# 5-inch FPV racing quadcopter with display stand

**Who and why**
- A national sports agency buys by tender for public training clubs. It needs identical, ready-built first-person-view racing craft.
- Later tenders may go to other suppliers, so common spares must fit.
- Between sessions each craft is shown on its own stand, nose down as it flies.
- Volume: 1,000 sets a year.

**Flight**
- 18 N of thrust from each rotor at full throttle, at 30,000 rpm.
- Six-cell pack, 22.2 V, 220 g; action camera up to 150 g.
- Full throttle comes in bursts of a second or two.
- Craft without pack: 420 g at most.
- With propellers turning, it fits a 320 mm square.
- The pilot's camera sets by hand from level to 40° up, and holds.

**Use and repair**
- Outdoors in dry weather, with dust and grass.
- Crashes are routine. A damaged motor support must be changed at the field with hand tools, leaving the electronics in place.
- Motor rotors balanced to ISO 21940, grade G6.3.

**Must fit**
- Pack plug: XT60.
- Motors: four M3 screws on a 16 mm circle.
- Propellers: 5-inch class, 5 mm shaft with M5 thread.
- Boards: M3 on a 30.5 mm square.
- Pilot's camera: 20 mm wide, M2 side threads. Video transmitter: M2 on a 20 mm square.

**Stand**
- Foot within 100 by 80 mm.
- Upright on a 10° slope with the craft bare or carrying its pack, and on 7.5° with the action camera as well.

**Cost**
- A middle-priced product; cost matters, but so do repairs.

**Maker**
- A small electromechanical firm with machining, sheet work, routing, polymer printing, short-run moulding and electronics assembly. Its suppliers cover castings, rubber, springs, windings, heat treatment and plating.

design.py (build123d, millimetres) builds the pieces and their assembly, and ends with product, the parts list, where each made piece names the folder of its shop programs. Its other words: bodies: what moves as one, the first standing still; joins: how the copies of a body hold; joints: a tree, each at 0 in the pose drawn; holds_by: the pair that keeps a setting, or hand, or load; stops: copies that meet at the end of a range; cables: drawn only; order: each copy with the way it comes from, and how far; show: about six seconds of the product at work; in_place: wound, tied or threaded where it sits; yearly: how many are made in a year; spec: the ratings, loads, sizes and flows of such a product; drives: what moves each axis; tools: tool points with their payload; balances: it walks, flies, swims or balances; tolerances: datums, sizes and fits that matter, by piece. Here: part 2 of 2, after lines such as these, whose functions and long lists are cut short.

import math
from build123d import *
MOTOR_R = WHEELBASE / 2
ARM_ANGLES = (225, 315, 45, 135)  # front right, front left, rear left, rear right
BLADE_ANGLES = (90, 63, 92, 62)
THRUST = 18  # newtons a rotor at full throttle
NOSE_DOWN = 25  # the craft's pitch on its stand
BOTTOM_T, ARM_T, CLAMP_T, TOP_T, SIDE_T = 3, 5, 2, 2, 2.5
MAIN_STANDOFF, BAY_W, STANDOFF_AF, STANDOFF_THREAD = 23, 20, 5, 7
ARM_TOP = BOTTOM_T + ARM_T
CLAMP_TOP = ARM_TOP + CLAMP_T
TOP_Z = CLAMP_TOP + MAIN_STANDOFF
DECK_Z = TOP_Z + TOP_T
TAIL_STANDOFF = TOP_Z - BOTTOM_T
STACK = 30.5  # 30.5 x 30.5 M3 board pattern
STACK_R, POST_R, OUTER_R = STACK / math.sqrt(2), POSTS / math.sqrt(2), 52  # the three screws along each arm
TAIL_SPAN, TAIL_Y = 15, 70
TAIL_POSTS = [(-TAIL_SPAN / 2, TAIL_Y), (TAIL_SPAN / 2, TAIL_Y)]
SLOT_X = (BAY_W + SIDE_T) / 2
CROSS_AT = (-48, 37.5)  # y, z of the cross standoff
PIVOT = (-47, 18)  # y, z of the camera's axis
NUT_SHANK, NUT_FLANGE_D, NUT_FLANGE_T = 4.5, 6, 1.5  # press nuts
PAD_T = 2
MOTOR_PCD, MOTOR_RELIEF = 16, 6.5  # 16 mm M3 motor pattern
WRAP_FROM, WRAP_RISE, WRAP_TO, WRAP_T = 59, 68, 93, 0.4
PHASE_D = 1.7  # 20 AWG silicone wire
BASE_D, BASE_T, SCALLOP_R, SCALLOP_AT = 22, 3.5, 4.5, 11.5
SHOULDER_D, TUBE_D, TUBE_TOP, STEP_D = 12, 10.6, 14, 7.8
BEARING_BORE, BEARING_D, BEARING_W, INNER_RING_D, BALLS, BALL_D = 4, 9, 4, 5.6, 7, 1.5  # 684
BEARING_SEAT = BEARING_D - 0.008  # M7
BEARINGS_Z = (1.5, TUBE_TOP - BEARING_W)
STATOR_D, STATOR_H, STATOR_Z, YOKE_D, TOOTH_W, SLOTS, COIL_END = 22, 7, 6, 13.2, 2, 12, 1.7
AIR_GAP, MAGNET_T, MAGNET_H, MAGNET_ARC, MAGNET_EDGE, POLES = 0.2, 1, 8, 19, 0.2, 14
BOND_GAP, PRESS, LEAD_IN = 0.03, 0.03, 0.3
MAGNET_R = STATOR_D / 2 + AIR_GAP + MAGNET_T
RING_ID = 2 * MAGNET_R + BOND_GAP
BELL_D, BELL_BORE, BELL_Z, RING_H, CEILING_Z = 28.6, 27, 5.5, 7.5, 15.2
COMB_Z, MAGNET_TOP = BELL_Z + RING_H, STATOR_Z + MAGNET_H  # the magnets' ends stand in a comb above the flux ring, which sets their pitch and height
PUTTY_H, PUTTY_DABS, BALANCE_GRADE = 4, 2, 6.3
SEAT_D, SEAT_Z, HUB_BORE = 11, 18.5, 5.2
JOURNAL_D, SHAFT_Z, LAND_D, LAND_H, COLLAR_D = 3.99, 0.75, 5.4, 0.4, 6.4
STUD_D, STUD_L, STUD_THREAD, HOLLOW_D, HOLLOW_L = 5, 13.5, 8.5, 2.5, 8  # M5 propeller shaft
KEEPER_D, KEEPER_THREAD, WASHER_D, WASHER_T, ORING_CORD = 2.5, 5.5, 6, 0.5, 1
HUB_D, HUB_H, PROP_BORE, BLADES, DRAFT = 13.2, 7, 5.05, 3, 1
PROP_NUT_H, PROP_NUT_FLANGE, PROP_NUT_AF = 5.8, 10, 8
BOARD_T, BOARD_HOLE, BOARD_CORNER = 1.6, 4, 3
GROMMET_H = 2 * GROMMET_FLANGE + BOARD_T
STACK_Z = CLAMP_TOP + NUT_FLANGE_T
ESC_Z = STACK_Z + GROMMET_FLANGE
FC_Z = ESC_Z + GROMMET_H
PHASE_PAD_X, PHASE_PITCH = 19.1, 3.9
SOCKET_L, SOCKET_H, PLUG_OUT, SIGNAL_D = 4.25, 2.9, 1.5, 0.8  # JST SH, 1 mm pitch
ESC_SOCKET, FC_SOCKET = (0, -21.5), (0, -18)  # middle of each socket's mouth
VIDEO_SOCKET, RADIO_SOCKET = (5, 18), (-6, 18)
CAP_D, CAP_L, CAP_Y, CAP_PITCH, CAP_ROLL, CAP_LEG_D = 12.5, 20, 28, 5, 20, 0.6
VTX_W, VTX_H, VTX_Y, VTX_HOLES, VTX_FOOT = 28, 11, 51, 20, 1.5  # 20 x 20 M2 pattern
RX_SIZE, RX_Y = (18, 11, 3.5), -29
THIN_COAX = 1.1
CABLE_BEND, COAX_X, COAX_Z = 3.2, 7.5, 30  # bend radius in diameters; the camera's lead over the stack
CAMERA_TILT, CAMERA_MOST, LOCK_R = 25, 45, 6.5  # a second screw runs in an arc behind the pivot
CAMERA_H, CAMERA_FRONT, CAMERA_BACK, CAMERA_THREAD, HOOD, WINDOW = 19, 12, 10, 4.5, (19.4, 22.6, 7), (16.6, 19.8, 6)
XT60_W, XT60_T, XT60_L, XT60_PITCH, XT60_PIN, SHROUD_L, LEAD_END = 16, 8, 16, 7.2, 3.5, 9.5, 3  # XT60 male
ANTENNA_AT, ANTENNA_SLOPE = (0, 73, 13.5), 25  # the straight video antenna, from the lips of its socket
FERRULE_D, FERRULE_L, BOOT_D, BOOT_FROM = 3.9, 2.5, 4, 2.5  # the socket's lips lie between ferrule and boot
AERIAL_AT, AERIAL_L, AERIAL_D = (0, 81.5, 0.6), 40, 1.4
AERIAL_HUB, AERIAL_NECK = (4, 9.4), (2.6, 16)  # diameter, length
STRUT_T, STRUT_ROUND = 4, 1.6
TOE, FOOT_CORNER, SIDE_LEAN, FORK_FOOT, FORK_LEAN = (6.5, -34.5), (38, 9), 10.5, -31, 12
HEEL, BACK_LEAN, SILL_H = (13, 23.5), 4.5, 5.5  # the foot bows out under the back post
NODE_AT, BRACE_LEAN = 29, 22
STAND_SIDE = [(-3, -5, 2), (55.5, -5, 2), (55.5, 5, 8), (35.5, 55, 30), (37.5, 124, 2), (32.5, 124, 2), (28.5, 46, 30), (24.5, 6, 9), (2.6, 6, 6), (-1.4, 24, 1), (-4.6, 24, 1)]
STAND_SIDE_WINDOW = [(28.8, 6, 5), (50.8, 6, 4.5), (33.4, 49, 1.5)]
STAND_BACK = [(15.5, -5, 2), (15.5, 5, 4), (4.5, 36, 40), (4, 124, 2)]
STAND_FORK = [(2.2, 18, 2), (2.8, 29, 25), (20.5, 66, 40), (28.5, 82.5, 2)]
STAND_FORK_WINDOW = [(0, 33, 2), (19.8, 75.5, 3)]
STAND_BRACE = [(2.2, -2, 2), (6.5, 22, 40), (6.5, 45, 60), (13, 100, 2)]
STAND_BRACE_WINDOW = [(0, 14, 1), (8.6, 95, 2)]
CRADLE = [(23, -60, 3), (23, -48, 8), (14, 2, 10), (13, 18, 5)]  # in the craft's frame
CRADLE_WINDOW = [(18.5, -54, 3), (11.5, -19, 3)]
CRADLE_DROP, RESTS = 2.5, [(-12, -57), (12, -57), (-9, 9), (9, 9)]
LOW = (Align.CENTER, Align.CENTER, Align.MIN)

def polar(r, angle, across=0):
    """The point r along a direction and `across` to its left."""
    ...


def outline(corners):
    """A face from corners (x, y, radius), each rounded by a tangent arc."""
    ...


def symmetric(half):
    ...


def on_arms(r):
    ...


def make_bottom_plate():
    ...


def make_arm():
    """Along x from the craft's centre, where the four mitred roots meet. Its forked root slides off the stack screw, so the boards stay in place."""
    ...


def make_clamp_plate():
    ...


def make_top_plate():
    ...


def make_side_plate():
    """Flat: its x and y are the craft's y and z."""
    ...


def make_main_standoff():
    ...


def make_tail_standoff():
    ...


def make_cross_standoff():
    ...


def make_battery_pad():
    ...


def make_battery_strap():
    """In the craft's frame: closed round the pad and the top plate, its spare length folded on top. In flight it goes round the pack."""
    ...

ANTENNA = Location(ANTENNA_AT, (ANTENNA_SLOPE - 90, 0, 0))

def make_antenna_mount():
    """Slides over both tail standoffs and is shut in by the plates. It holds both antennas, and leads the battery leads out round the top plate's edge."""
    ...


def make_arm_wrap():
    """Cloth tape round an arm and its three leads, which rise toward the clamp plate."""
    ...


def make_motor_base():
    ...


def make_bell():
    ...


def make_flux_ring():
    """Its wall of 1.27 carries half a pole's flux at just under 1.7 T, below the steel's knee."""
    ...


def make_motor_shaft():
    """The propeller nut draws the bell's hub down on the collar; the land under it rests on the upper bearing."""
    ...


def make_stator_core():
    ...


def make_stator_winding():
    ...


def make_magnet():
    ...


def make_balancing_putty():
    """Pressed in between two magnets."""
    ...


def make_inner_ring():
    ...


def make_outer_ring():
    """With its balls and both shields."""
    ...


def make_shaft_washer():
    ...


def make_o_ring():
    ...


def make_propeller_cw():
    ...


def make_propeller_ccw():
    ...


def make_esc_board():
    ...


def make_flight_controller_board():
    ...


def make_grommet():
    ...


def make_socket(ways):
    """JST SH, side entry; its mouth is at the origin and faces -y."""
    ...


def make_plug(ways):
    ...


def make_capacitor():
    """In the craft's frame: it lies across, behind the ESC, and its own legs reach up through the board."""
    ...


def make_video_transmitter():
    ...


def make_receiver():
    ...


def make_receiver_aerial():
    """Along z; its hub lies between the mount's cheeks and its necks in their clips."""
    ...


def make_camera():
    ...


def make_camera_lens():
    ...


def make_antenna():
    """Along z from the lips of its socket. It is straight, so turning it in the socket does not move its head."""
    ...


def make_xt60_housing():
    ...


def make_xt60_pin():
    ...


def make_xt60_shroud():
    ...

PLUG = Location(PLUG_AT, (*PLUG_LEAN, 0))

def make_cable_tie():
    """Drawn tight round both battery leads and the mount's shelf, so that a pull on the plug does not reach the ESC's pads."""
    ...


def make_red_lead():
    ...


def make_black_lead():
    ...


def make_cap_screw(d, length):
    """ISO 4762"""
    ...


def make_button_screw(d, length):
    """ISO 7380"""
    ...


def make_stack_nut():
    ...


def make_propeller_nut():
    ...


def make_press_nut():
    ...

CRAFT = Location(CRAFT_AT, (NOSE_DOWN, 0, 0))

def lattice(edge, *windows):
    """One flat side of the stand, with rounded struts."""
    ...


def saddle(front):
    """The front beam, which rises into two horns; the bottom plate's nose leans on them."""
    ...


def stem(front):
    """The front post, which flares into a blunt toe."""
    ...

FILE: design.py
def make_display_stand():
    """It stays upright on a slope of 10 degrees, bare or with a pack on the craft, and of 7.5 with an action camera on the nose as well."""
    heading = math.degrees(math.atan2(FOOT_CORNER[1] - TOE[1], FOOT_CORNER[0] - TOE[0]))
    flank = lattice(outline(STAND_SIDE), outline(STAND_SIDE_WINDOW)).moved(Pos(*TOE) * Rot(0, 0, heading) * Rot(90 - SIDE_LEAN, 0, 0))
    run = Vector(FOOT_CORNER) - Vector(HEEL)
    sill = lattice(outline([(-1, -5, 2), (run.length, -5, 2), (run.length, SILL_H, 2), (-1, SILL_H, 2)])).moved(Plane(HEEL, run, run.cross(Vector(0, 0, 1))).location)
    front, cradle_z = Location((0, FORK_FOOT), (90 + FORK_LEAN, 0, 0)), -CRADLE_DROP - STRUT_T / 2
    with BuildPart() as stand:
        add([flank, flank.mirror(Plane.YZ)])
        add([sill, sill.mirror(Plane.YZ)])
        add(lattice(symmetric(STAND_BACK)).moved(Location((0, HEEL[1]), (90 + BACK_LEAN, 0, 0))))
        add(lattice(symmetric(STAND_BRACE), symmetric(STAND_BRACE_WINDOW)).moved(front * Location((0, NODE_AT), (-FORK_LEAN - BRACE_LEAN, 0, 0))))
        split(bisect_by=Plane(CRAFT).offset(cradle_z + 0.3), keep=Keep.BOTTOM)
        add(lattice(symmetric(STAND_FORK), symmetric(STAND_FORK_WINDOW)).moved(front))
        add(stem(front))
        split(bisect_by=Plane.XY, keep=Keep.TOP)
        add(lattice(symmetric(CRADLE), symmetric(CRADLE_WINDOW)).moved(CRAFT * Pos(0, 0, cradle_z)))
        add(saddle(front))
        with Locations(*[CRAFT * Pos(x, y, cradle_z) for x, y in RESTS]):  # keep the screw heads off the cradle
            Cone(3, 2.2, -cradle_z, align=LOW)
    return stand.part


# ---------------------------------------------------------------- places
UNDER = Rot(180, 0, 0)  # a screw that goes in from below
ARMS = [CRAFT * Rot(0, 0, angle) for angle in ARM_ANGLES]
MOTORS = [arm * Pos(MOTOR_R, 0, ARM_TOP) for arm in ARMS]
PROPS = [motor * Pos(0, 0, SEAT_Z) * Rot(0, 0, blade - arm) for motor, blade, arm in zip(MOTORS, BLADE_ANGLES, ARM_ANGLES)]
CAMERA = CRAFT * Location((0, *PIVOT), (-CAMERA_TILT, 0, 0))
SOCKETS = {"ESC": Location((*ESC_SOCKET, ESC_Z + BOARD_T)), "FC": Location((*FC_SOCKET, FC_Z + BOARD_T)),
           "video": Location((*VIDEO_SOCKET, FC_Z + BOARD_T), 180), "radio": Location((*RADIO_SOCKET, FC_Z + BOARD_T), 180)}

if __name__ == "__main__":
    arm, side_plate, wrap = make_arm(), make_side_plate(), make_arm_wrap()
    main_standoff, tail_standoff, press_nut, grommet, stack_nut = make_main_standoff(), make_tail_standoff(), make_press_nut(), make_grommet(), make_stack_nut()
    base, core, winding, bell, flux_ring, magnet, shaft = make_motor_base(), make_stator_core(), make_stator_winding(), make_bell(), make_flux_ring(), make_magnet(), make_motor_shaft()
    inner_ring, outer_ring, o_ring, washer, keeper = make_inner_ring(), make_outer_ring(), make_o_ring(), make_shaft_washer(), make_button_screw(KEEPER_D, 5)
    cw, ccw, propeller_nut, pin, putty = make_propeller_cw(), make_propeller_ccw(), make_propeller_nut(), make_xt60_pin(), make_balancing_putty()
    cap_m3, cap_m2 = make_cap_screw(3, 8), make_cap_screw(2, 6)
    button = {length: make_button_screw(3, length) for length in (8, 12, 16, 30)}
    assembly = Compound(children=[
        Location((0, 0, 0)) * make_display_stand(),  # Display stand-1
        CRAFT * make_bottom_plate(),  # Bottom plate-1
        *[place * Pos(0, 0, BOTTOM_T) * arm for place in ARMS],  # Arm
        CRAFT * Pos(0, 0, ARM_TOP) * make_clamp_plate(),  # Clamp plate-1
        *[place * Pos(r, 0, CLAMP_TOP) * press_nut for r in (STACK_R, OUTER_R) for place in ARMS],  # Press nut
        *[place * Pos(STACK_R, 0, 0) * UNDER * button[30] for place in ARMS],  # Stack screw, thread lock
        *[place * Pos(POST_R, 0, 0) * UNDER * button[16] for place in ARMS],  # Standoff screw, thread lock
        *[place * Pos(OUTER_R, 0, 0) * UNDER * button[12] for place in ARMS],  # Arm screw, thread lock
        *[CRAFT * Pos(x, y, 0) * UNDER * button[8] for x, y in TAIL_POSTS],  # Tail screw, thread lock
        *[CRAFT * Pos(x, y, CLAMP_TOP) * main_standoff for x, y in on_arms(POST_R)],  # Main standoff
        *[CRAFT * Pos(x, y, BOTTOM_T) * Rot(0, 0, 30) * tail_standoff for x, y in TAIL_POSTS],  # Tail standoff
        CRAFT * Pos(0, 0, TOP_Z) * make_top_plate(),  # Top plate-1
        *[CRAFT * Pos(x, y, DECK_Z) * cap_m3 for x, y in on_arms(POST_R) + TAIL_POSTS],  # Top screw, thread lock
        CRAFT * Pos(0, 0, DECK_Z) * make_battery_pad(),  # Battery pad-1
        CRAFT * make_battery_strap(),  # Battery strap-1
        *[CRAFT * Plane.YZ.offset(side * SLOT_X - SIDE_T / 2).location * side_plate for side in (-1, 1)],  # Side plate
        CRAFT * Pos(-BAY_W / 2, *CROSS_AT) * Plane.YZ.location * make_cross_standoff(),  # Cross standoff-1
        *[CRAFT * Pos(side * (BAY_W / 2 + SIDE_T), *CROSS_AT) * Rot(0, side * 90, 0) * cap_m3 for side in (-1, 1)],  # Cross screw, thread lock
        CAMERA * make_camera(),  # Camera-1
        CAMERA * make_camera_lens(),  # Camera lens-1
        *[CAMERA * Pos(side * (BAY_W / 2 + SIDE_T), y, 0) * Rot(0, side * 90, 0) * cap_m2 for side in (-1, 1) for y in (0, LOCK_R)],  # Camera screw, thread lock
        *[place * Pos(0, 0, BOTTOM_T) * wrap for place in ARMS],  # Arm wrap
        *[place * base for place in MOTORS],  # Motor base
        *[place * Pos(*polar(MOTOR_PCD / 2, angle), -ARM_T) * UNDER * button[8] for place in MOTORS for angle in ARM_ANGLES],  # Motor screw, thread lock
        *[place * Pos(0, 0, STATOR_Z) * core for place in MOTORS],  # Stator core
        *[place * Pos(0, 0, STATOR_Z) * winding for place in MOTORS],  # Stator winding
        *[place * Pos(0, 0, z) * outer_ring for place in MOTORS for z in BEARINGS_Z],  # Bearing outer ring
        *[place * Pos(0, 0, z) * inner_ring for place in MOTORS for z in BEARINGS_Z],  # Bearing inner ring
        *[place * bell for place in MOTORS],  # Rotor bell
        *[place * Pos(0, 0, BELL_Z) * flux_ring for place in MOTORS],  # Rotor flux ring
        *[place * Rot(0, 0, 360 * k / POLES) * Pos(0, 0, STATOR_Z) * magnet for place in MOTORS for k in range(POLES)],  # Rotor magnet
        *[place * Rot(0, 0, 180 / POLES + 360 * k / PUTTY_DABS) * Pos(0, 0, STATOR_Z) * putty for place in MOTORS for k in range(PUTTY_DABS)],  # Balancing putty
        *[place * shaft for place in MOTORS],  # Motor shaft
        *[place * Pos(0, 0, (SHAFT_Z + BEARINGS_Z[0]) / 2) * o_ring for place in MOTORS],  # Shaft O-ring
        *[place * Pos(0, 0, SHAFT_Z - WASHER_T) * washer for place in MOTORS],  # Shaft washer
        *[place * Pos(0, 0, SHAFT_Z - WASHER_T) * UNDER * keeper for place in MOTORS],  # Shaft screw, thread lock
        *[place * cw for place in PROPS[0::2]],  # Propeller CW
        *[place * ccw for place in PROPS[1::2]],  # Propeller CCW
        *[place * Pos(0, 0, HUB_H) * propeller_nut for place in PROPS],  # Propeller nut
        CRAFT * Pos(0, 0, ESC_Z) * make_esc_board(),  # ESC board-1
        CRAFT * Pos(0, 0, FC_Z) * make_flight_controller_board(),  # Flight controller board-1
        *[place * Pos(STACK_R, 0, STACK_Z + level * GROMMET_H) * grommet for level in (0, 1) for place in ARMS],  # Grommet
        *[place * Pos(STACK_R, 0, STACK_Z + 2 * GROMMET_H) * stack_nut for place in ARMS],  # Stack nut
        *[CRAFT * SOCKETS[name] * make_socket(8) for name in ("ESC", "FC")],  # Harness socket
        *[CRAFT * SOCKETS[name] * make_plug(8) for name in ("ESC", "FC")],  # Harness plug
        CRAFT * SOCKETS["video"] * make_socket(6),  # Video socket-1
        CRAFT * SOCKETS["video"] * make_plug(6),  # Video plug-1
        CRAFT * SOCKETS["radio"] * make_socket(4),  # Receiver socket-1
        CRAFT * SOCKETS["radio"] * make_plug(4),  # Receiver plug-1
        CRAFT * make_capacitor(),  # Capacitor-1
        CRAFT * Pos(0, VTX_Y, BOTTOM_T) * make_video_transmitter(),  # Video transmitter-1
        *[CRAFT * Pos(0, VTX_Y, 0) * place * UNDER * cap_m2 for place in GridLocations(VTX_HOLES, VTX_HOLES, 2, 2)],  # Transmitter screw, thread lock
        CRAFT * Pos(0, RX_Y, BOTTOM_T) * make_receiver(),  # Receiver-1
        CRAFT * Location(AERIAL_AT, (0, 90, 0)) * make_receiver_aerial(),  # Receiver aerial-1
        CRAFT * make_antenna_mount(),  # Antenna mount-1
        CRAFT * ANTENNA * make_antenna(),  # Video antenna-1
        CRAFT * make_red_lead(),  # Red battery lead-1
        CRAFT * make_black_lead(),  # Black battery lead-1
        CRAFT * make_cable_tie(),  # Cable tie-1
        CRAFT * PLUG * make_xt60_housing(),  # XT60 housing-1
        *[CRAFT * PLUG * Pos(side * XT60_PITCH / 2, 0, 0) * pin for side in (1, -1)],  # XT60 pin
        CRAFT * PLUG * make_xt60_shroud(),  # XT60 shroud-1
    ])

# ---------------------------------------------------------------- product
def spot(p, place=CRAFT):
    return [round(v, 3) for v in (place * Pos(*p)).position]


def way(v, place=CRAFT):
    return [round(c, 5) for c in ((place * Pos(*v)).position - place.position).normalized()]


def copies(name, count, first=1):
    return [f"{name}-{k}" for k in range(first, first + count)]


def thread(male, d, pitch, start, end):
    return {"male": male, "d": d, "pitch": pitch, "from": list(start), "to": list(end)}


def cable(d, colour, corners, start_on="frame"):
    """A cable in straight runs between corners of the craft, each bent at CABLE_BEND diameters."""
    p = [Vector(q) for q in corners]
    runs = [(b - a).normalized() for a, b in zip(p, p[1:])]
    points = [(p[0], runs[0])]
    for corner, before, after in zip(p[1:], runs, runs[1:]):
        radius, half = CABLE_BEND * d, math.radians(before.get_angle(after)) / 2
        inward, setback = (after - before).normalized(), radius * math.tan(half)
        middle = [(corner + inward * (radius / math.cos(half) - radius), before + after)] if half > math.pi / 8 else []
        points += [(corner - before * setback, before), *middle, (corner + after * setback, after)]
    points.append((p[-1], runs[-1]))
    return {"d": d, "finish": f"{colour} rubber", "through": [["frame" if k else start_on, spot(q), way(v)] for k, (q, v) in enumerate(points)]}


def phase_lead(angle, lane):
    """From the winding along the arm, over the arm screw and round the outside of the standoff, to the ESC; lane 0 is nearest the standoff."""
    sx, sy = (math.copysign(1, v) for v in polar(1, angle))
    out, low, pad_y, pad_z = (lane - 1) * PHASE_D, ARM_TOP + PHASE_D / 2, sy * (2.5 - lane) * PHASE_PITCH, ESC_Z + BOARD_T + PHASE_D / 2
    at = lambda r, rise, aside=0: (*polar(r, angle, -sx * sy * (out + aside)), low + rise)
    return cable(PHASE_D, "black", [at(MOTOR_R - 8.5, 3.4), at(MOTOR_R - 14, 0), at(WRAP_RISE, 0), at(OUTER_R + 0.5 * lane, 5.2), at(POST_R + 2 + 0.5 * lane, 5.4, 6),
                                    (sx * (PHASE_PAD_X + 4 + 1.5 * lane), pad_y, pad_z), (sx * PHASE_PAD_X, pad_y, pad_z)])


def pin_at(socket, ways, k):
    """Where wire k leaves a plug."""
    return (SOCKETS[socket] * Pos(k - (ways - 1) / 2, -PLUG_OUT, SOCKET_H / 2)).position


def harness_wire(k, colour):
    a, b = pin_at("ESC", 8, k), pin_at("FC", 8, k)
    return cable(SIGNAL_D, colour, [a, (a.X, a.Y - 3.5, a.Z), (a.X, a.Y - 3.5, b.Z), b])


def video_wire(k, colour):
    a = pin_at("video", 6, k)
    return cable(SIGNAL_D, colour, [a, (a.X, a.Y + 3, a.Z), (a.X + 5.5, 39, a.Z), (a.X + 5.5, 39, BOTTOM_T + VTX_H)])


def radio_wire(k, colour):
    a = pin_at("radio", 4, k)
    over = a.Z + 5.6
    return cable(SIGNAL_D, colour, [a, (a.X, a.Y + 3.5, a.Z), (a.X, a.Y + 3.5, over), (a.X, a.Y - 2, over), (a.X - 4, 4, over), (a.X - 1, RX_Y, over), (a.X - 1, RX_Y, BOTTOM_T + RX_SIZE[2])])


def camera_lead():
    """It hangs in a bight behind the camera, which gives the slack for the tilt."""
    start, bight = ((CRAFT.inverse() * CAMERA * Pos(COAX_X, CAMERA_BACK + run, 4)).position for run in (0, 13))
    return cable(1.6, "black", [start, bight, (COAX_X, bight.Y, COAX_Z), (COAX_X, VTX_Y - 5, COAX_Z), (COAX_X, VTX_Y - 5, BOTTOM_T + VTX_H)], "camera")


def antenna_lead():
    """Straight on from the ferrule into the transmitter's back."""
    reach = (ANTENNA_AT[1] - VTX_Y - VTX_W / 2) / math.cos(math.radians(ANTENNA_SLOPE))
    return cable(THIN_COAX, "black", [(ANTENNA * Pos(0, 0, -run)).position for run in (FERRULE_L, reach)])


def aerial_lead():
    """Under the ESC, past the capacitor, over the transmitter and down between the mount's sleeves to the dipole."""
    x, low, high, floor = -CAP_L / 2 - 1.2, CLAMP_TOP + THIN_COAX, BOTTOM_T + VTX_H + THIN_COAX, BOTTOM_T + THIN_COAX
    hub = Vector(AERIAL_AT) + Vector(0, *polar(AERIAL_HUB[0] / 2, 135))
    return cable(THIN_COAX, "grey", [(2, RX_Y, BOTTOM_T + RX_SIZE[2]), (2, RX_Y, low), (x, 8, low), (x, CAP_Y - 4, low), (x, CAP_Y + 6, high), (-2, TAIL_Y - 10, high),
                                     (-2, TAIL_Y - 1.5, high), (-2, TAIL_Y - 1.5, floor), (0, hub.Y + hub.Z - floor, floor), hub])


UP, DOWN, AHEAD, ASTERN, LEFT, RIGHT = (way(v) for v in ((0, 0, 1), (0, 0, -1), (0, -1, 0), (0, 1, 0), (1, 0, 0), (-1, 0, 0)))
ROTORS = ("front right rotor", "front left rotor", "rear left rotor", "rear right rotor")
PROPELLERS = ("Propeller CW-1", "Propeller CCW-1", "Propeller CW-2", "Propeller CCW-2")
CARBON = {"material": "phenolic laminate", "finish": "#1d1f24 plastic"}
STATOR = "wound stator 2207, 12 slots, 1950 KV, 25.2 V, 46 A peak, bore H7, for a sensorless brushless motor"
XT60 = "XT60 male battery plug with shroud, 25.2 V 60 A"
FPV_CAMERA = "HD FPV camera 20 mm, 1 W"


def put(names, side, travel):
    return {"put": [names] if isinstance(names, str) else names, "from": side, "travel": travel}


def bought_standoff(length, grams):
    return {"bought": f"hexagon standoff M3 x {length}, female-female, {STANDOFF_AF} across flats, aluminium", "material": "aluminium 6061-T6", "finish": "#c9a845 anodised", "grams": grams,
            "threads": [thread(False, 3, 0.5, (0, 0, 0), (0, 0, STANDOFF_THREAD)), thread(False, 3, 0.5, (0, 0, length), (0, 0, length - STANDOFF_THREAD))]}


def magnets(n):
    return copies("Rotor magnet", POLES, POLES * (n - 1) + 1)


def dabs(n):
    return copies("Balancing putty", PUTTY_DABS, PUTTY_DABS * (n - 1) + 1)


def rotor_parts(n):
    return [f"{name}-{n}" for name in ("Rotor bell", "Rotor flux ring", "Motor shaft", "Shaft O-ring", "Shaft washer", "Shaft screw, thread lock", "Propeller nut")] + [PROPELLERS[n - 1]] \
        + copies("Bearing inner ring", 2, 2 * n - 1) + magnets(n) + dabs(n)


def motor_joins(n):
    # The bearings' seats are transition fits, so retaining compound backs their press; the tape's glue is its own
    return [[f"Stator core-{n}", f"Motor base-{n}", "glue"], [f"Motor shaft-{n}", f"Rotor bell-{n}", "press"], [f"Rotor flux ring-{n}", f"Rotor bell-{n}", "glue"],
            *[[race, f"Motor base-{n}", "press"] for race in copies("Bearing outer ring", 2, 2 * n - 1)],
            *[[pole, f"Rotor flux ring-{n}", "glue"] for pole in magnets(n) + dabs(n)], [f"Arm wrap-{n}", f"Arm-{n}", "glue"]]


def motor_steps(n):
    """Once its glue has cured, each bell is spun on a balancing machine and puttied until 0.03 g mm or less is left."""
    bearing = lambda k: [f"Bearing outer ring-{k}", f"Bearing inner ring-{k}"]
    return [{"group": f"bell {n}", "steps": [{"put": [f"Rotor bell-{n}"]}, put(f"Motor shaft-{n}", DOWN, 30), put(f"Rotor flux ring-{n}", DOWN, 16),
                                             put(magnets(n), DOWN, 16), put(dabs(n), DOWN, 8)]},
            {"group": f"motor {n}", "steps": [{"put": [f"Motor base-{n}"]}, put(bearing(2 * n - 1), DOWN, 8), put(bearing(2 * n), UP, 8), put([f"Stator core-{n}", f"Stator winding-{n}"], UP, 14),
                                              put(f"@bell {n}", UP, 18), put(f"Shaft O-ring-{n}", DOWN, 5), put(f"Shaft washer-{n}", DOWN, 5), put(f"Shaft screw, thread lock-{n}", DOWN, 8)]}]


def spin(turns, seconds):
    return {"move": {name: 360 * n * hand for name, n, hand in zip(ROTORS, turns, (-1, 1, -1, 1))}, "seconds": seconds, "steady": True}


product = {
    "name": "5-inch FPV racing quadcopter",
    "yearly": 1000,
    "pieces": {
        "Bottom plate": {"folder": "bottom_plate", **CARBON},
        "Arm": {"folder": "arm", **CARBON},
        "Clamp plate": {"folder": "clamp_plate", **CARBON},
        "Top plate": {"folder": "top_plate", **CARBON},
        "Side plate": {"folder": "side_plate", **CARBON},
        "Main standoff": bought_standoff(MAIN_STANDOFF, 0.95),
        "Tail standoff": bought_standoff(TAIL_STANDOFF, 1.3),
        "Cross standoff": bought_standoff(BAY_W, 0.8),
        # The strap runs under the top plate's waist, over the wires. In flight it goes round the pack; on display the pack is off and the strap is closed round the pad
        "Battery pad": {"folder": "battery_pad", "material": "silicone", "finish": "#f2f4f7 plastic"},
        "Battery strap": {"bought": "hook-and-loop battery strap 20 x 250 x 1.5", "material": "fabric", "finish": "#202227 fabric", "grams": 6},
        "Antenna mount": {"folder": "antenna_mount", "material": "PA12", "finish": "black plastic"},
        "Display stand": {"folder": "display_stand", "material": "PA12", "finish": "white plastic"},
        "Motor base": {"folder": "motor_base", "material": "aluminium 7075-T6", "finish": "#3a3a3c anodised"},
        "Rotor bell": {"folder": "rotor_bell", "material": "aluminium 7075-T6", "finish": "#56534f anodised"},
        "Rotor flux ring": {"folder": "rotor_flux_ring", "material": "mild steel S235", "finish": "nickel"},
        "Motor shaft": {"folder": "motor_shaft", "material": "stainless steel 420", "finish": "stainless steel"},
        "Propeller CW": {"folder": "propeller_cw", "material": "PC", "finish": "#46567a clear"},
        "Propeller CCW": {"folder": "propeller_ccw", "material": "PC", "finish": "#46567a clear"},
        "ESC board": {"folder": "esc_board", "material": "FR4", "finish": "black plastic"},
        "Flight controller board": {"folder": "flight_controller_board", "material": "FR4", "finish": "black plastic"},
        "Stator core": {"bought": STATOR, "material": "electrical steel", "finish": "#3c4a44 paint", "grams": 9.1},
        "Stator winding": {"bought": STATOR, "material": "copper", "finish": "#7a3420 paint", "grams": 4.5},
        "Rotor magnet": {"bought": "arc magnet N52SH 8 x 4 x 1, ground to 0.03", "material": "neodymium", "finish": "nickel", "grams": 0.23},
        "Balancing putty": {"bought": f"epoxy balancing putty, dosed to ISO 21940 grade G{BALANCE_GRADE} at 30,000 rpm", "material": "resin", "finish": "#2f6fb5 plastic", "grams": 0.01},
        "Bearing outer ring": {"bought": "BEARING 684"},
        "Bearing inner ring": {"bought": "BEARING 684"},
        "Shaft O-ring": {"bought": "ORING 4x1"},
        "Shaft washer": {"bought": "brass washer M2.5, 2.7 x 6 x 0.5", "material": "brass", "finish": "brass", "grams": 0.1},
        "Shaft screw, thread lock": {"bought": "ISO7380 M2.5x5"},
        "Propeller nut": {"bought": "flanged nylon-insert lock nut M5, low, aluminium", "material": "aluminium 7075", "finish": "black anodised", "grams": 0.6,
                          "threads": [thread(False, STUD_D, 0.8, (0, 0, 0), (0, 0, PROP_NUT_H))]},
        "Press nut": {"bought": "knurled press nut M3 for 2 mm laminate", "material": "steel", "finish": "blackened steel", "grams": 0.3,
                      "threads": [thread(False, 3, 0.5, (0, 0, 0.2 - CLAMP_T), (0, 0, NUT_FLANGE_T))]},
        "Stack screw, thread lock": {"bought": "ISO7380 M3x30 fully threaded"},
        "Standoff screw, thread lock": {"bought": "ISO7380 M3x16"},
        "Arm screw, thread lock": {"bought": "ISO7380 M3x12"},
        "Tail screw, thread lock": {"bought": "ISO7380 M3x8"},
        "Motor screw, thread lock": {"bought": "ISO7380 M3x8"},
        "Top screw, thread lock": {"bought": "ISO4762 M3x8", "finish": "stainless steel"},
        "Cross screw, thread lock": {"bought": "ISO4762 M3x8", "finish": "stainless steel"},
        "Camera screw, thread lock": {"bought": "ISO4762 M2x6", "finish": "blackened steel"},
        "Transmitter screw, thread lock": {"bought": "ISO4762 M2x6", "finish": "blackened steel"},
        "Stack nut": {"bought": "ISO10511 M3"},
        "Grommet": {"bought": "silicone damping grommet M3 for a 4 mm board hole", "material": "silicone", "finish": "#3a8fd0 rubber", "grams": 0.13},
        "Arm wrap": {"bought": "adhesive cloth tape 19 mm", "material": "fabric", "finish": "#202227 fabric", "grams": 0.4},
        "Camera": {"bought": FPV_CAMERA, "material": "aluminium", "finish": "#17181a anodised", "grams": 8,
                   "threads": [thread(False, 2, 0.4, (side * BAY_W / 2, y, 0), (side * (BAY_W / 2 - CAMERA_THREAD), y, 0)) for side in (-1, 1) for y in (0, LOCK_R)]},
        "Camera lens": {"bought": FPV_CAMERA, "material": "glass", "finish": "#12381c plastic", "grams": 1},  # coated glass
        "Video transmitter": {"bought": "digital video transmitter 5.8 GHz, 9 V 6 W, 20 x 20 M2", "material": "aluminium", "finish": "#55585c anodised", "grams": 17,
                              "threads": [thread(False, 2, 0.4, (x, y, 0), (x, y, 5)) for x in (-VTX_HOLES / 2, VTX_HOLES / 2) for y in (-VTX_HOLES / 2, VTX_HOLES / 2)]},
        "Video antenna": {"bought": "5.8 GHz circular-polarised antenna, straight stalk, U.FL", "material": "ABS", "finish": "#23282d plastic", "grams": 4},
        "Receiver": {"bought": "2.4 GHz radio receiver with U.FL aerial socket, 5 V 0.3 W, in heat shrink", "material": "FR4", "finish": "black plastic", "grams": 1},
        "Receiver aerial": {"bought": "2.4 GHz short T dipole aerial on 150 mm of coax, U.FL", "material": "PVC", "finish": "black plastic", "grams": 0.8},
        "Capacitor": {"bought": "low-ESR electrolytic capacitor 1000 uF 35 V, 12.5 x 20, legs sleeved", "material": "aluminium", "finish": "black plastic", "grams": 4},
        "Harness socket": {"bought": "JST SH socket, 8 ways, side entry", "material": "PA6", "finish": "#e6e0cf plastic", "grams": 0.15},
        "Harness plug": {"bought": "JST SH plug, 8 ways", "material": "PA6", "finish": "white plastic", "grams": 0.1},
        "Video socket": {"bought": "JST SH socket, 6 ways, side entry", "material": "PA6", "finish": "#e6e0cf plastic", "grams": 0.12},
        "Video plug": {"bought": "JST SH plug, 6 ways", "material": "PA6", "finish": "white plastic", "grams": 0.08},
        "Receiver socket": {"bought": "JST SH socket, 4 ways, side entry", "material": "PA6", "finish": "#e6e0cf plastic", "grams": 0.1},
        "Receiver plug": {"bought": "JST SH plug, 4 ways", "material": "PA6", "finish": "white plastic", "grams": 0.06},
        "Red battery lead": {"bought": "silicone wire 12 AWG, red", "material": "copper", "finish": "#b3161c rubber", "grams": 5},
        "Black battery lead": {"bought": "silicone wire 12 AWG, black", "material": "copper", "finish": "black rubber", "grams": 5},
        "Cable tie": {"bought": "nylon cable tie 2.5 x 100, cut to length", "material": "PA6", "finish": "black plastic", "grams": 0.1},
        "XT60 housing": {"bought": XT60, "material": "PA6", "finish": "#e8a818 plastic", "grams": 1.2},
        "XT60 pin": {"bought": XT60, "material": "brass", "finish": "brass", "grams": 1.1},
        "XT60 shroud": {"bought": XT60, "material": "PA6", "finish": "#222428 plastic", "grams": 0.7},
    },
    "bodies": {
        "frame": [],
        **{name: rotor_parts(n) for n, name in enumerate(ROTORS, 1)},
        "camera": ["Camera-1", "Camera lens-1", *copies("Camera screw, thread lock", 4)],
    },
    "joins": [
        *[join for n in (1, 2, 3, 4) for join in motor_joins(n)],
        *[[nut, "Clamp plate-1", "press"] for nut in copies("Press nut", 8)],
        # The pad has an adhesive back, the receiver sits on foam tape and the capacitor in a bead of silicone
        ["Battery pad-1", "Top plate-1", "glue"], ["Receiver-1", "Bottom plate-1", "glue"], ["Capacitor-1", "Bottom plate-1", "glue"],
        ["Video antenna-1", "Antenna mount-1", "snap"], ["Receiver aerial-1", "Antenna mount-1", "snap"],
        ["Capacitor-1", "ESC board-1", "solder"], ["Harness socket-1", "ESC board-1", "solder"], *[[socket, "Flight controller board-1", "solder"] for socket in ("Harness socket-2", "Video socket-1", "Receiver socket-1")],
        # The plugs hold by their friction locks and pull out by hand
        *[[f"{kind} plug-{n}", f"{kind} socket-{n}", "press"] for kind, n in (("Harness", 1), ("Harness", 2), ("Video", 1), ("Receiver", 1))],
        ["Red battery lead-1", "ESC board-1", "solder"], ["Black battery lead-1", "ESC board-1", "solder"],
        ["Red battery lead-1", "XT60 pin-1", "solder"], ["Black battery lead-1", "XT60 pin-2", "solder"],
        *[["Cable tie-1", held, "tie"] for held in ("Antenna mount-1", "Red battery lead-1", "Black battery lead-1")],
        ["Battery strap-1", "Top plate-1", "tie"],
        # The XT60 is sold with its pins moulded in; its shroud snaps on once the leads are soldered
        *[[pin, f"XT60 {part}-1", "press"] for pin in copies("XT60 pin", 2) for part in ("housing", "shroud")],
        ["Bottom plate-1", "Display stand-1", "rests"],
    ],
    "joints": [
        *[{"name": name, "type": "hinge", "on": "frame", "moves": name, "at": spot((0, 0, STATOR_Z), motor), "axis": UP} for name, motor in zip(ROTORS, MOTORS)],
        {"name": "camera tilt", "type": "hinge", "on": "frame", "moves": "camera", "at": spot((0, *PIVOT)), "axis": RIGHT, "range": [-CAMERA_TILT, CAMERA_MOST - CAMERA_TILT],
         "holds_by": ["Camera screw, thread lock-1", "Side plate-1"]},
    ],
    "stops": [{"joint": "camera tilt", "at": end - CAMERA_TILT, "between": ["Camera screw, thread lock-2", "Side plate-1"]} for end in (0, CAMERA_MOST)],
    "drives": [{"joint": name, "by": [f"Stator core-{n}", f"Rotor flux ring-{n}"], "rated": 0.11, "peak": 0.22, "speed": 30000 * 6} for n, name in enumerate(ROTORS, 1)],
    "tools": [{"on": "Battery pad-1", "at": spot((0, 5, DECK_Z + PAD_T)), "payload_kg": 0.37}],  # flight pack and action camera
    "balances": True,
    # Rails. Pack: 6S, 22.2 V (25.2 V full), 60 A lasting and 184 A for a second or two, through the XT60 and two 12 AWG leads to the ESC, with 1000 uF across its rail.
    #   The bridges are 40 V parts, both boards clamp the rail at 33 V, and pull-downs hold every bridge off while its processor is in reset.
    #   ESC: 10 V 0.1 A for the gate drivers, 3.3 V 0.05 A for its four processors; pack voltage to the flight controller through the harness.
    #   Flight controller: 9 V 1 A for the video transmitter, 5 V 0.5 A for the receiver, 3.3 V 0.15 A for processor and gyro.
    # Motors 1 to 4: one three-phase bridge each on the ESC and three 20 AWG leads, 23 A lasting (15 A from the pack) and 46 A peak; their place is read from back-EMF.
    #   These currents hold only in the propellers' wash, which cools motors and ESC. Both boards run stock open firmware,
    #   set to cut the pack's current back to 60 A after 2 s and to throttle the ESC back at 100 degrees C.
    # Harness: pack, ground, current, telemetry and four throttle lines. Camera: fed and read by the transmitter through its coax. Both antennas stand outside the frame, at the tail.
    # Stop: the radio's arming switch, or loss of its signal, shuts all four bridges; pulling the XT60 isolates the pack.
    #   As on all such craft there is no fuse: the flight controller reads the pack's voltage and current, and the ESC cuts a stalled motor.
    "cables": [
        *[phase_lead(angle, lane) for angle in ARM_ANGLES for lane in range(3)],
        *[harness_wire(k, colour) for k, colour in enumerate(("red", "black", "orange", "blue", "white", "white", "white", "white"))],
        *[video_wire(k, colour) for k, colour in enumerate(("red", "black", "white", "grey", "brown", "yellow"))],
        *[radio_wire(k, colour) for k, colour in enumerate(("black", "red", "green", "yellow"))],
        camera_lead(), antenna_lead(), aerial_lead(),
    ],
    "order": [
        *[step for n in (1, 2, 3, 4) for step in motor_steps(n)],
        {"group": "clamp", "steps": [{"put": ["Clamp plate-1"]}, put(copies("Press nut", 8), UP, 5)]},
        {"group": "ESC", "steps": [{"put": ["ESC board-1"]}, put("Harness socket-1", UP, 5), put("Capacitor-1", DOWN, 8), put(copies("Grommet", 4), UP, 8)]},
        {"group": "flight controller", "steps": [{"put": ["Flight controller board-1"]}, put(["Harness socket-2", "Video socket-1", "Receiver socket-1"], UP, 5), put(copies("Grommet", 4, 5), UP, 8)]},
        {"group": "camera cage", "steps": [{"put": ["Side plate-1"]}, put("Cross standoff-1", LEFT, 10), put("Cross screw, thread lock-1", RIGHT, 12), put(["Camera-1", "Camera lens-1"], LEFT, 25),
                                           put(copies("Camera screw, thread lock", 2), RIGHT, 10), put("Side plate-2", LEFT, 10), put(["Cross screw, thread lock-2", *copies("Camera screw, thread lock", 2, 3)], LEFT, 12)]},
        {"group": "craft", "steps": [
            {"put": ["Bottom plate-1"]}, put(["Arm-1", "Arm-3"], UP, 10), put(["Arm-2", "Arm-4"], UP, 10), put("@clamp", UP, 10), put(copies("Arm screw, thread lock", 4), DOWN, 15), put(copies("Stack screw, thread lock", 4), DOWN, 35),
            put(copies("Main standoff", 4) + copies("Tail standoff", 2), UP, 25), put(copies("Standoff screw, thread lock", 4) + copies("Tail screw, thread lock", 2), DOWN, 20),
            *[put(f"@motor {n}", UP, 10) for n in (1, 2, 3, 4)], put(copies("Motor screw, thread lock", 16), DOWN, 12), {"put": copies("Arm wrap", 4), "in_place": "wound"},
            put(["Video transmitter-1", "Receiver-1"], UP, 35), put(copies("Transmitter screw, thread lock", 4), DOWN, 10),
            put("Antenna mount-1", UP, 40), put("Video antenna-1", way((0, 0, 1), CRAFT * ANTENNA), 20), put("Receiver aerial-1", ASTERN, 8),
            put("@ESC", UP, 25), *[{"put": [f"{colour} battery lead-1"], "in_place": "threaded"} for colour in ("Red", "Black")], {"put": ["Cable tie-1"], "in_place": "tied"},
            put(["XT60 housing-1", *copies("XT60 pin", 2), "XT60 shroud-1"], way((0, 0, 1), CRAFT * PLUG), 12),
            put("Harness plug-1", AHEAD, 5), put("@flight controller", UP, 20), put(copies("Stack nut", 4), UP, 10),
            put("Harness plug-2", AHEAD, 5), put(["Video plug-1", "Receiver plug-1"], ASTERN, 4), put("@camera cage", UP, 45),
            {"put": ["Top plate-1"], "path": [spot((0, 0, 12), Location((0, 0, 0), (NOSE_DOWN, 0, 0))), spot((0, -130, 0), Location((0, 0, 0), (NOSE_DOWN, 0, 0)))]},
            put(copies("Top screw, thread lock", 6), UP, 12), put("Battery pad-1", UP, 10), {"put": ["Battery strap-1"], "in_place": "wound"}, put(list(PROPELLERS), UP, 20), put(copies("Propeller nut", 4), UP, 10)]},
        {"put": ["Display stand-1"]}, put("@craft", [0, 0, 1], 40),
    ],
    "show": [{"move": {"camera tilt": -CAMERA_TILT}, "seconds": 0.5}, {"move": {"camera tilt": CAMERA_MOST - CAMERA_TILT}, "seconds": 0.7},
             spin((0.5, 0.5, 0.5, 0.5), 0.8), spin((3, 3, 3, 3), 1.6), spin((4, 4, 5.5, 5.5), 1.2), spin((6.5, 5, 8, 6.5), 1.2)],

    # With every seat at its limit the magnets stand 0.17 nearer the stator, of 0.2; the shaft is 0.01 to 0.03 tight in the hub; the O-ring's gap is 0.69 to 0.89 for its cord of 1.
    "tolerances": {
        "Motor base": {"general": "ISO 2768-mK", "datums": [[*polar(BASE_D / 2 - 0.5, 45), 0], [BEARING_SEAT / 2, 0, TUBE_TOP - BEARING_W / 2]],
                       "features": [*[{"at": [0, 0, z + BEARING_W / 2], "size": "JS7", "position": 0.03, "ra": 0.8} for z in BEARINGS_Z],
                                    *[{"at": [(STEP_D + BEARING_SEAT) / 4, 0, z], "place": 0.02} for z in (BEARINGS_Z[0] + BEARING_W, BEARINGS_Z[1])],
                                    {"at": [TUBE_D / 2, 0, STATOR_Z + STATOR_H / 2], "size": "h7", "position": 0.03}]},
        "Motor shaft": {"general": "ISO 2768-fH", "datums": [[(JOURNAL_D + LAND_D) / 4, 0, TUBE_TOP], [JOURNAL_D / 2, 0, TUBE_TOP - BEARING_W / 2]],
                        "features": [{"at": [JOURNAL_D / 2, 0, TUBE_TOP - BEARING_W / 2], "size": "js6", "ra": 0.4},
                                     {"at": [(HUB_BORE + PRESS) / 2, 0, CEILING_Z + 1], "size": "h6", "position": 0.01, "ra": 0.4},
                                     {"at": [KEEPER_D / 2 + 0.2, 0, SHAFT_Z], "place": 0.02}]},
        "Rotor bell": {"general": "ISO 2768-mK", "datums": [[COLLAR_D / 2, 0, CEILING_Z], [HUB_BORE / 2, 0, (CEILING_Z + SEAT_Z) / 2]],
                       "features": [{"at": [0, 0, (CEILING_Z + SEAT_Z) / 2], "size": "H7"}, {"at": [BELL_BORE / 2, 0, BELL_Z + RING_H / 2], "size": "H7", "position": 0.02},
                                    {"at": [MAGNET_R - MAGNET_T / 2, 0, MAGNET_TOP], "place": 0.05}]},
        "Rotor flux ring": {"general": "ISO 2768-fH", "datums": [[RING_ID / 2 + 0.2, 0, RING_H], [(BELL_BORE - BOND_GAP) / 2, 0, RING_H / 2]],
                            "features": [{"at": [(BELL_BORE - BOND_GAP) / 2, 0, RING_H / 2], "size": "h7"}, {"at": [RING_ID / 2, 0, RING_H / 2], "size": "H7", "position": 0.02}]},
    },
    "spec": {"grams": 440,
             "volts": 22.2, "rpm": 30000, "mates": [["Arm-1", f"PCD {MOTOR_PCD}"], ["ESC board-1", f"holes {STACK}"]],
             "loads": [{"on": arm, "newtons": THRUST, "way": UP, "at": spot((0, 0, 0), motor)} for arm, motor in zip(copies("Arm", 4), MOTORS)]},
}
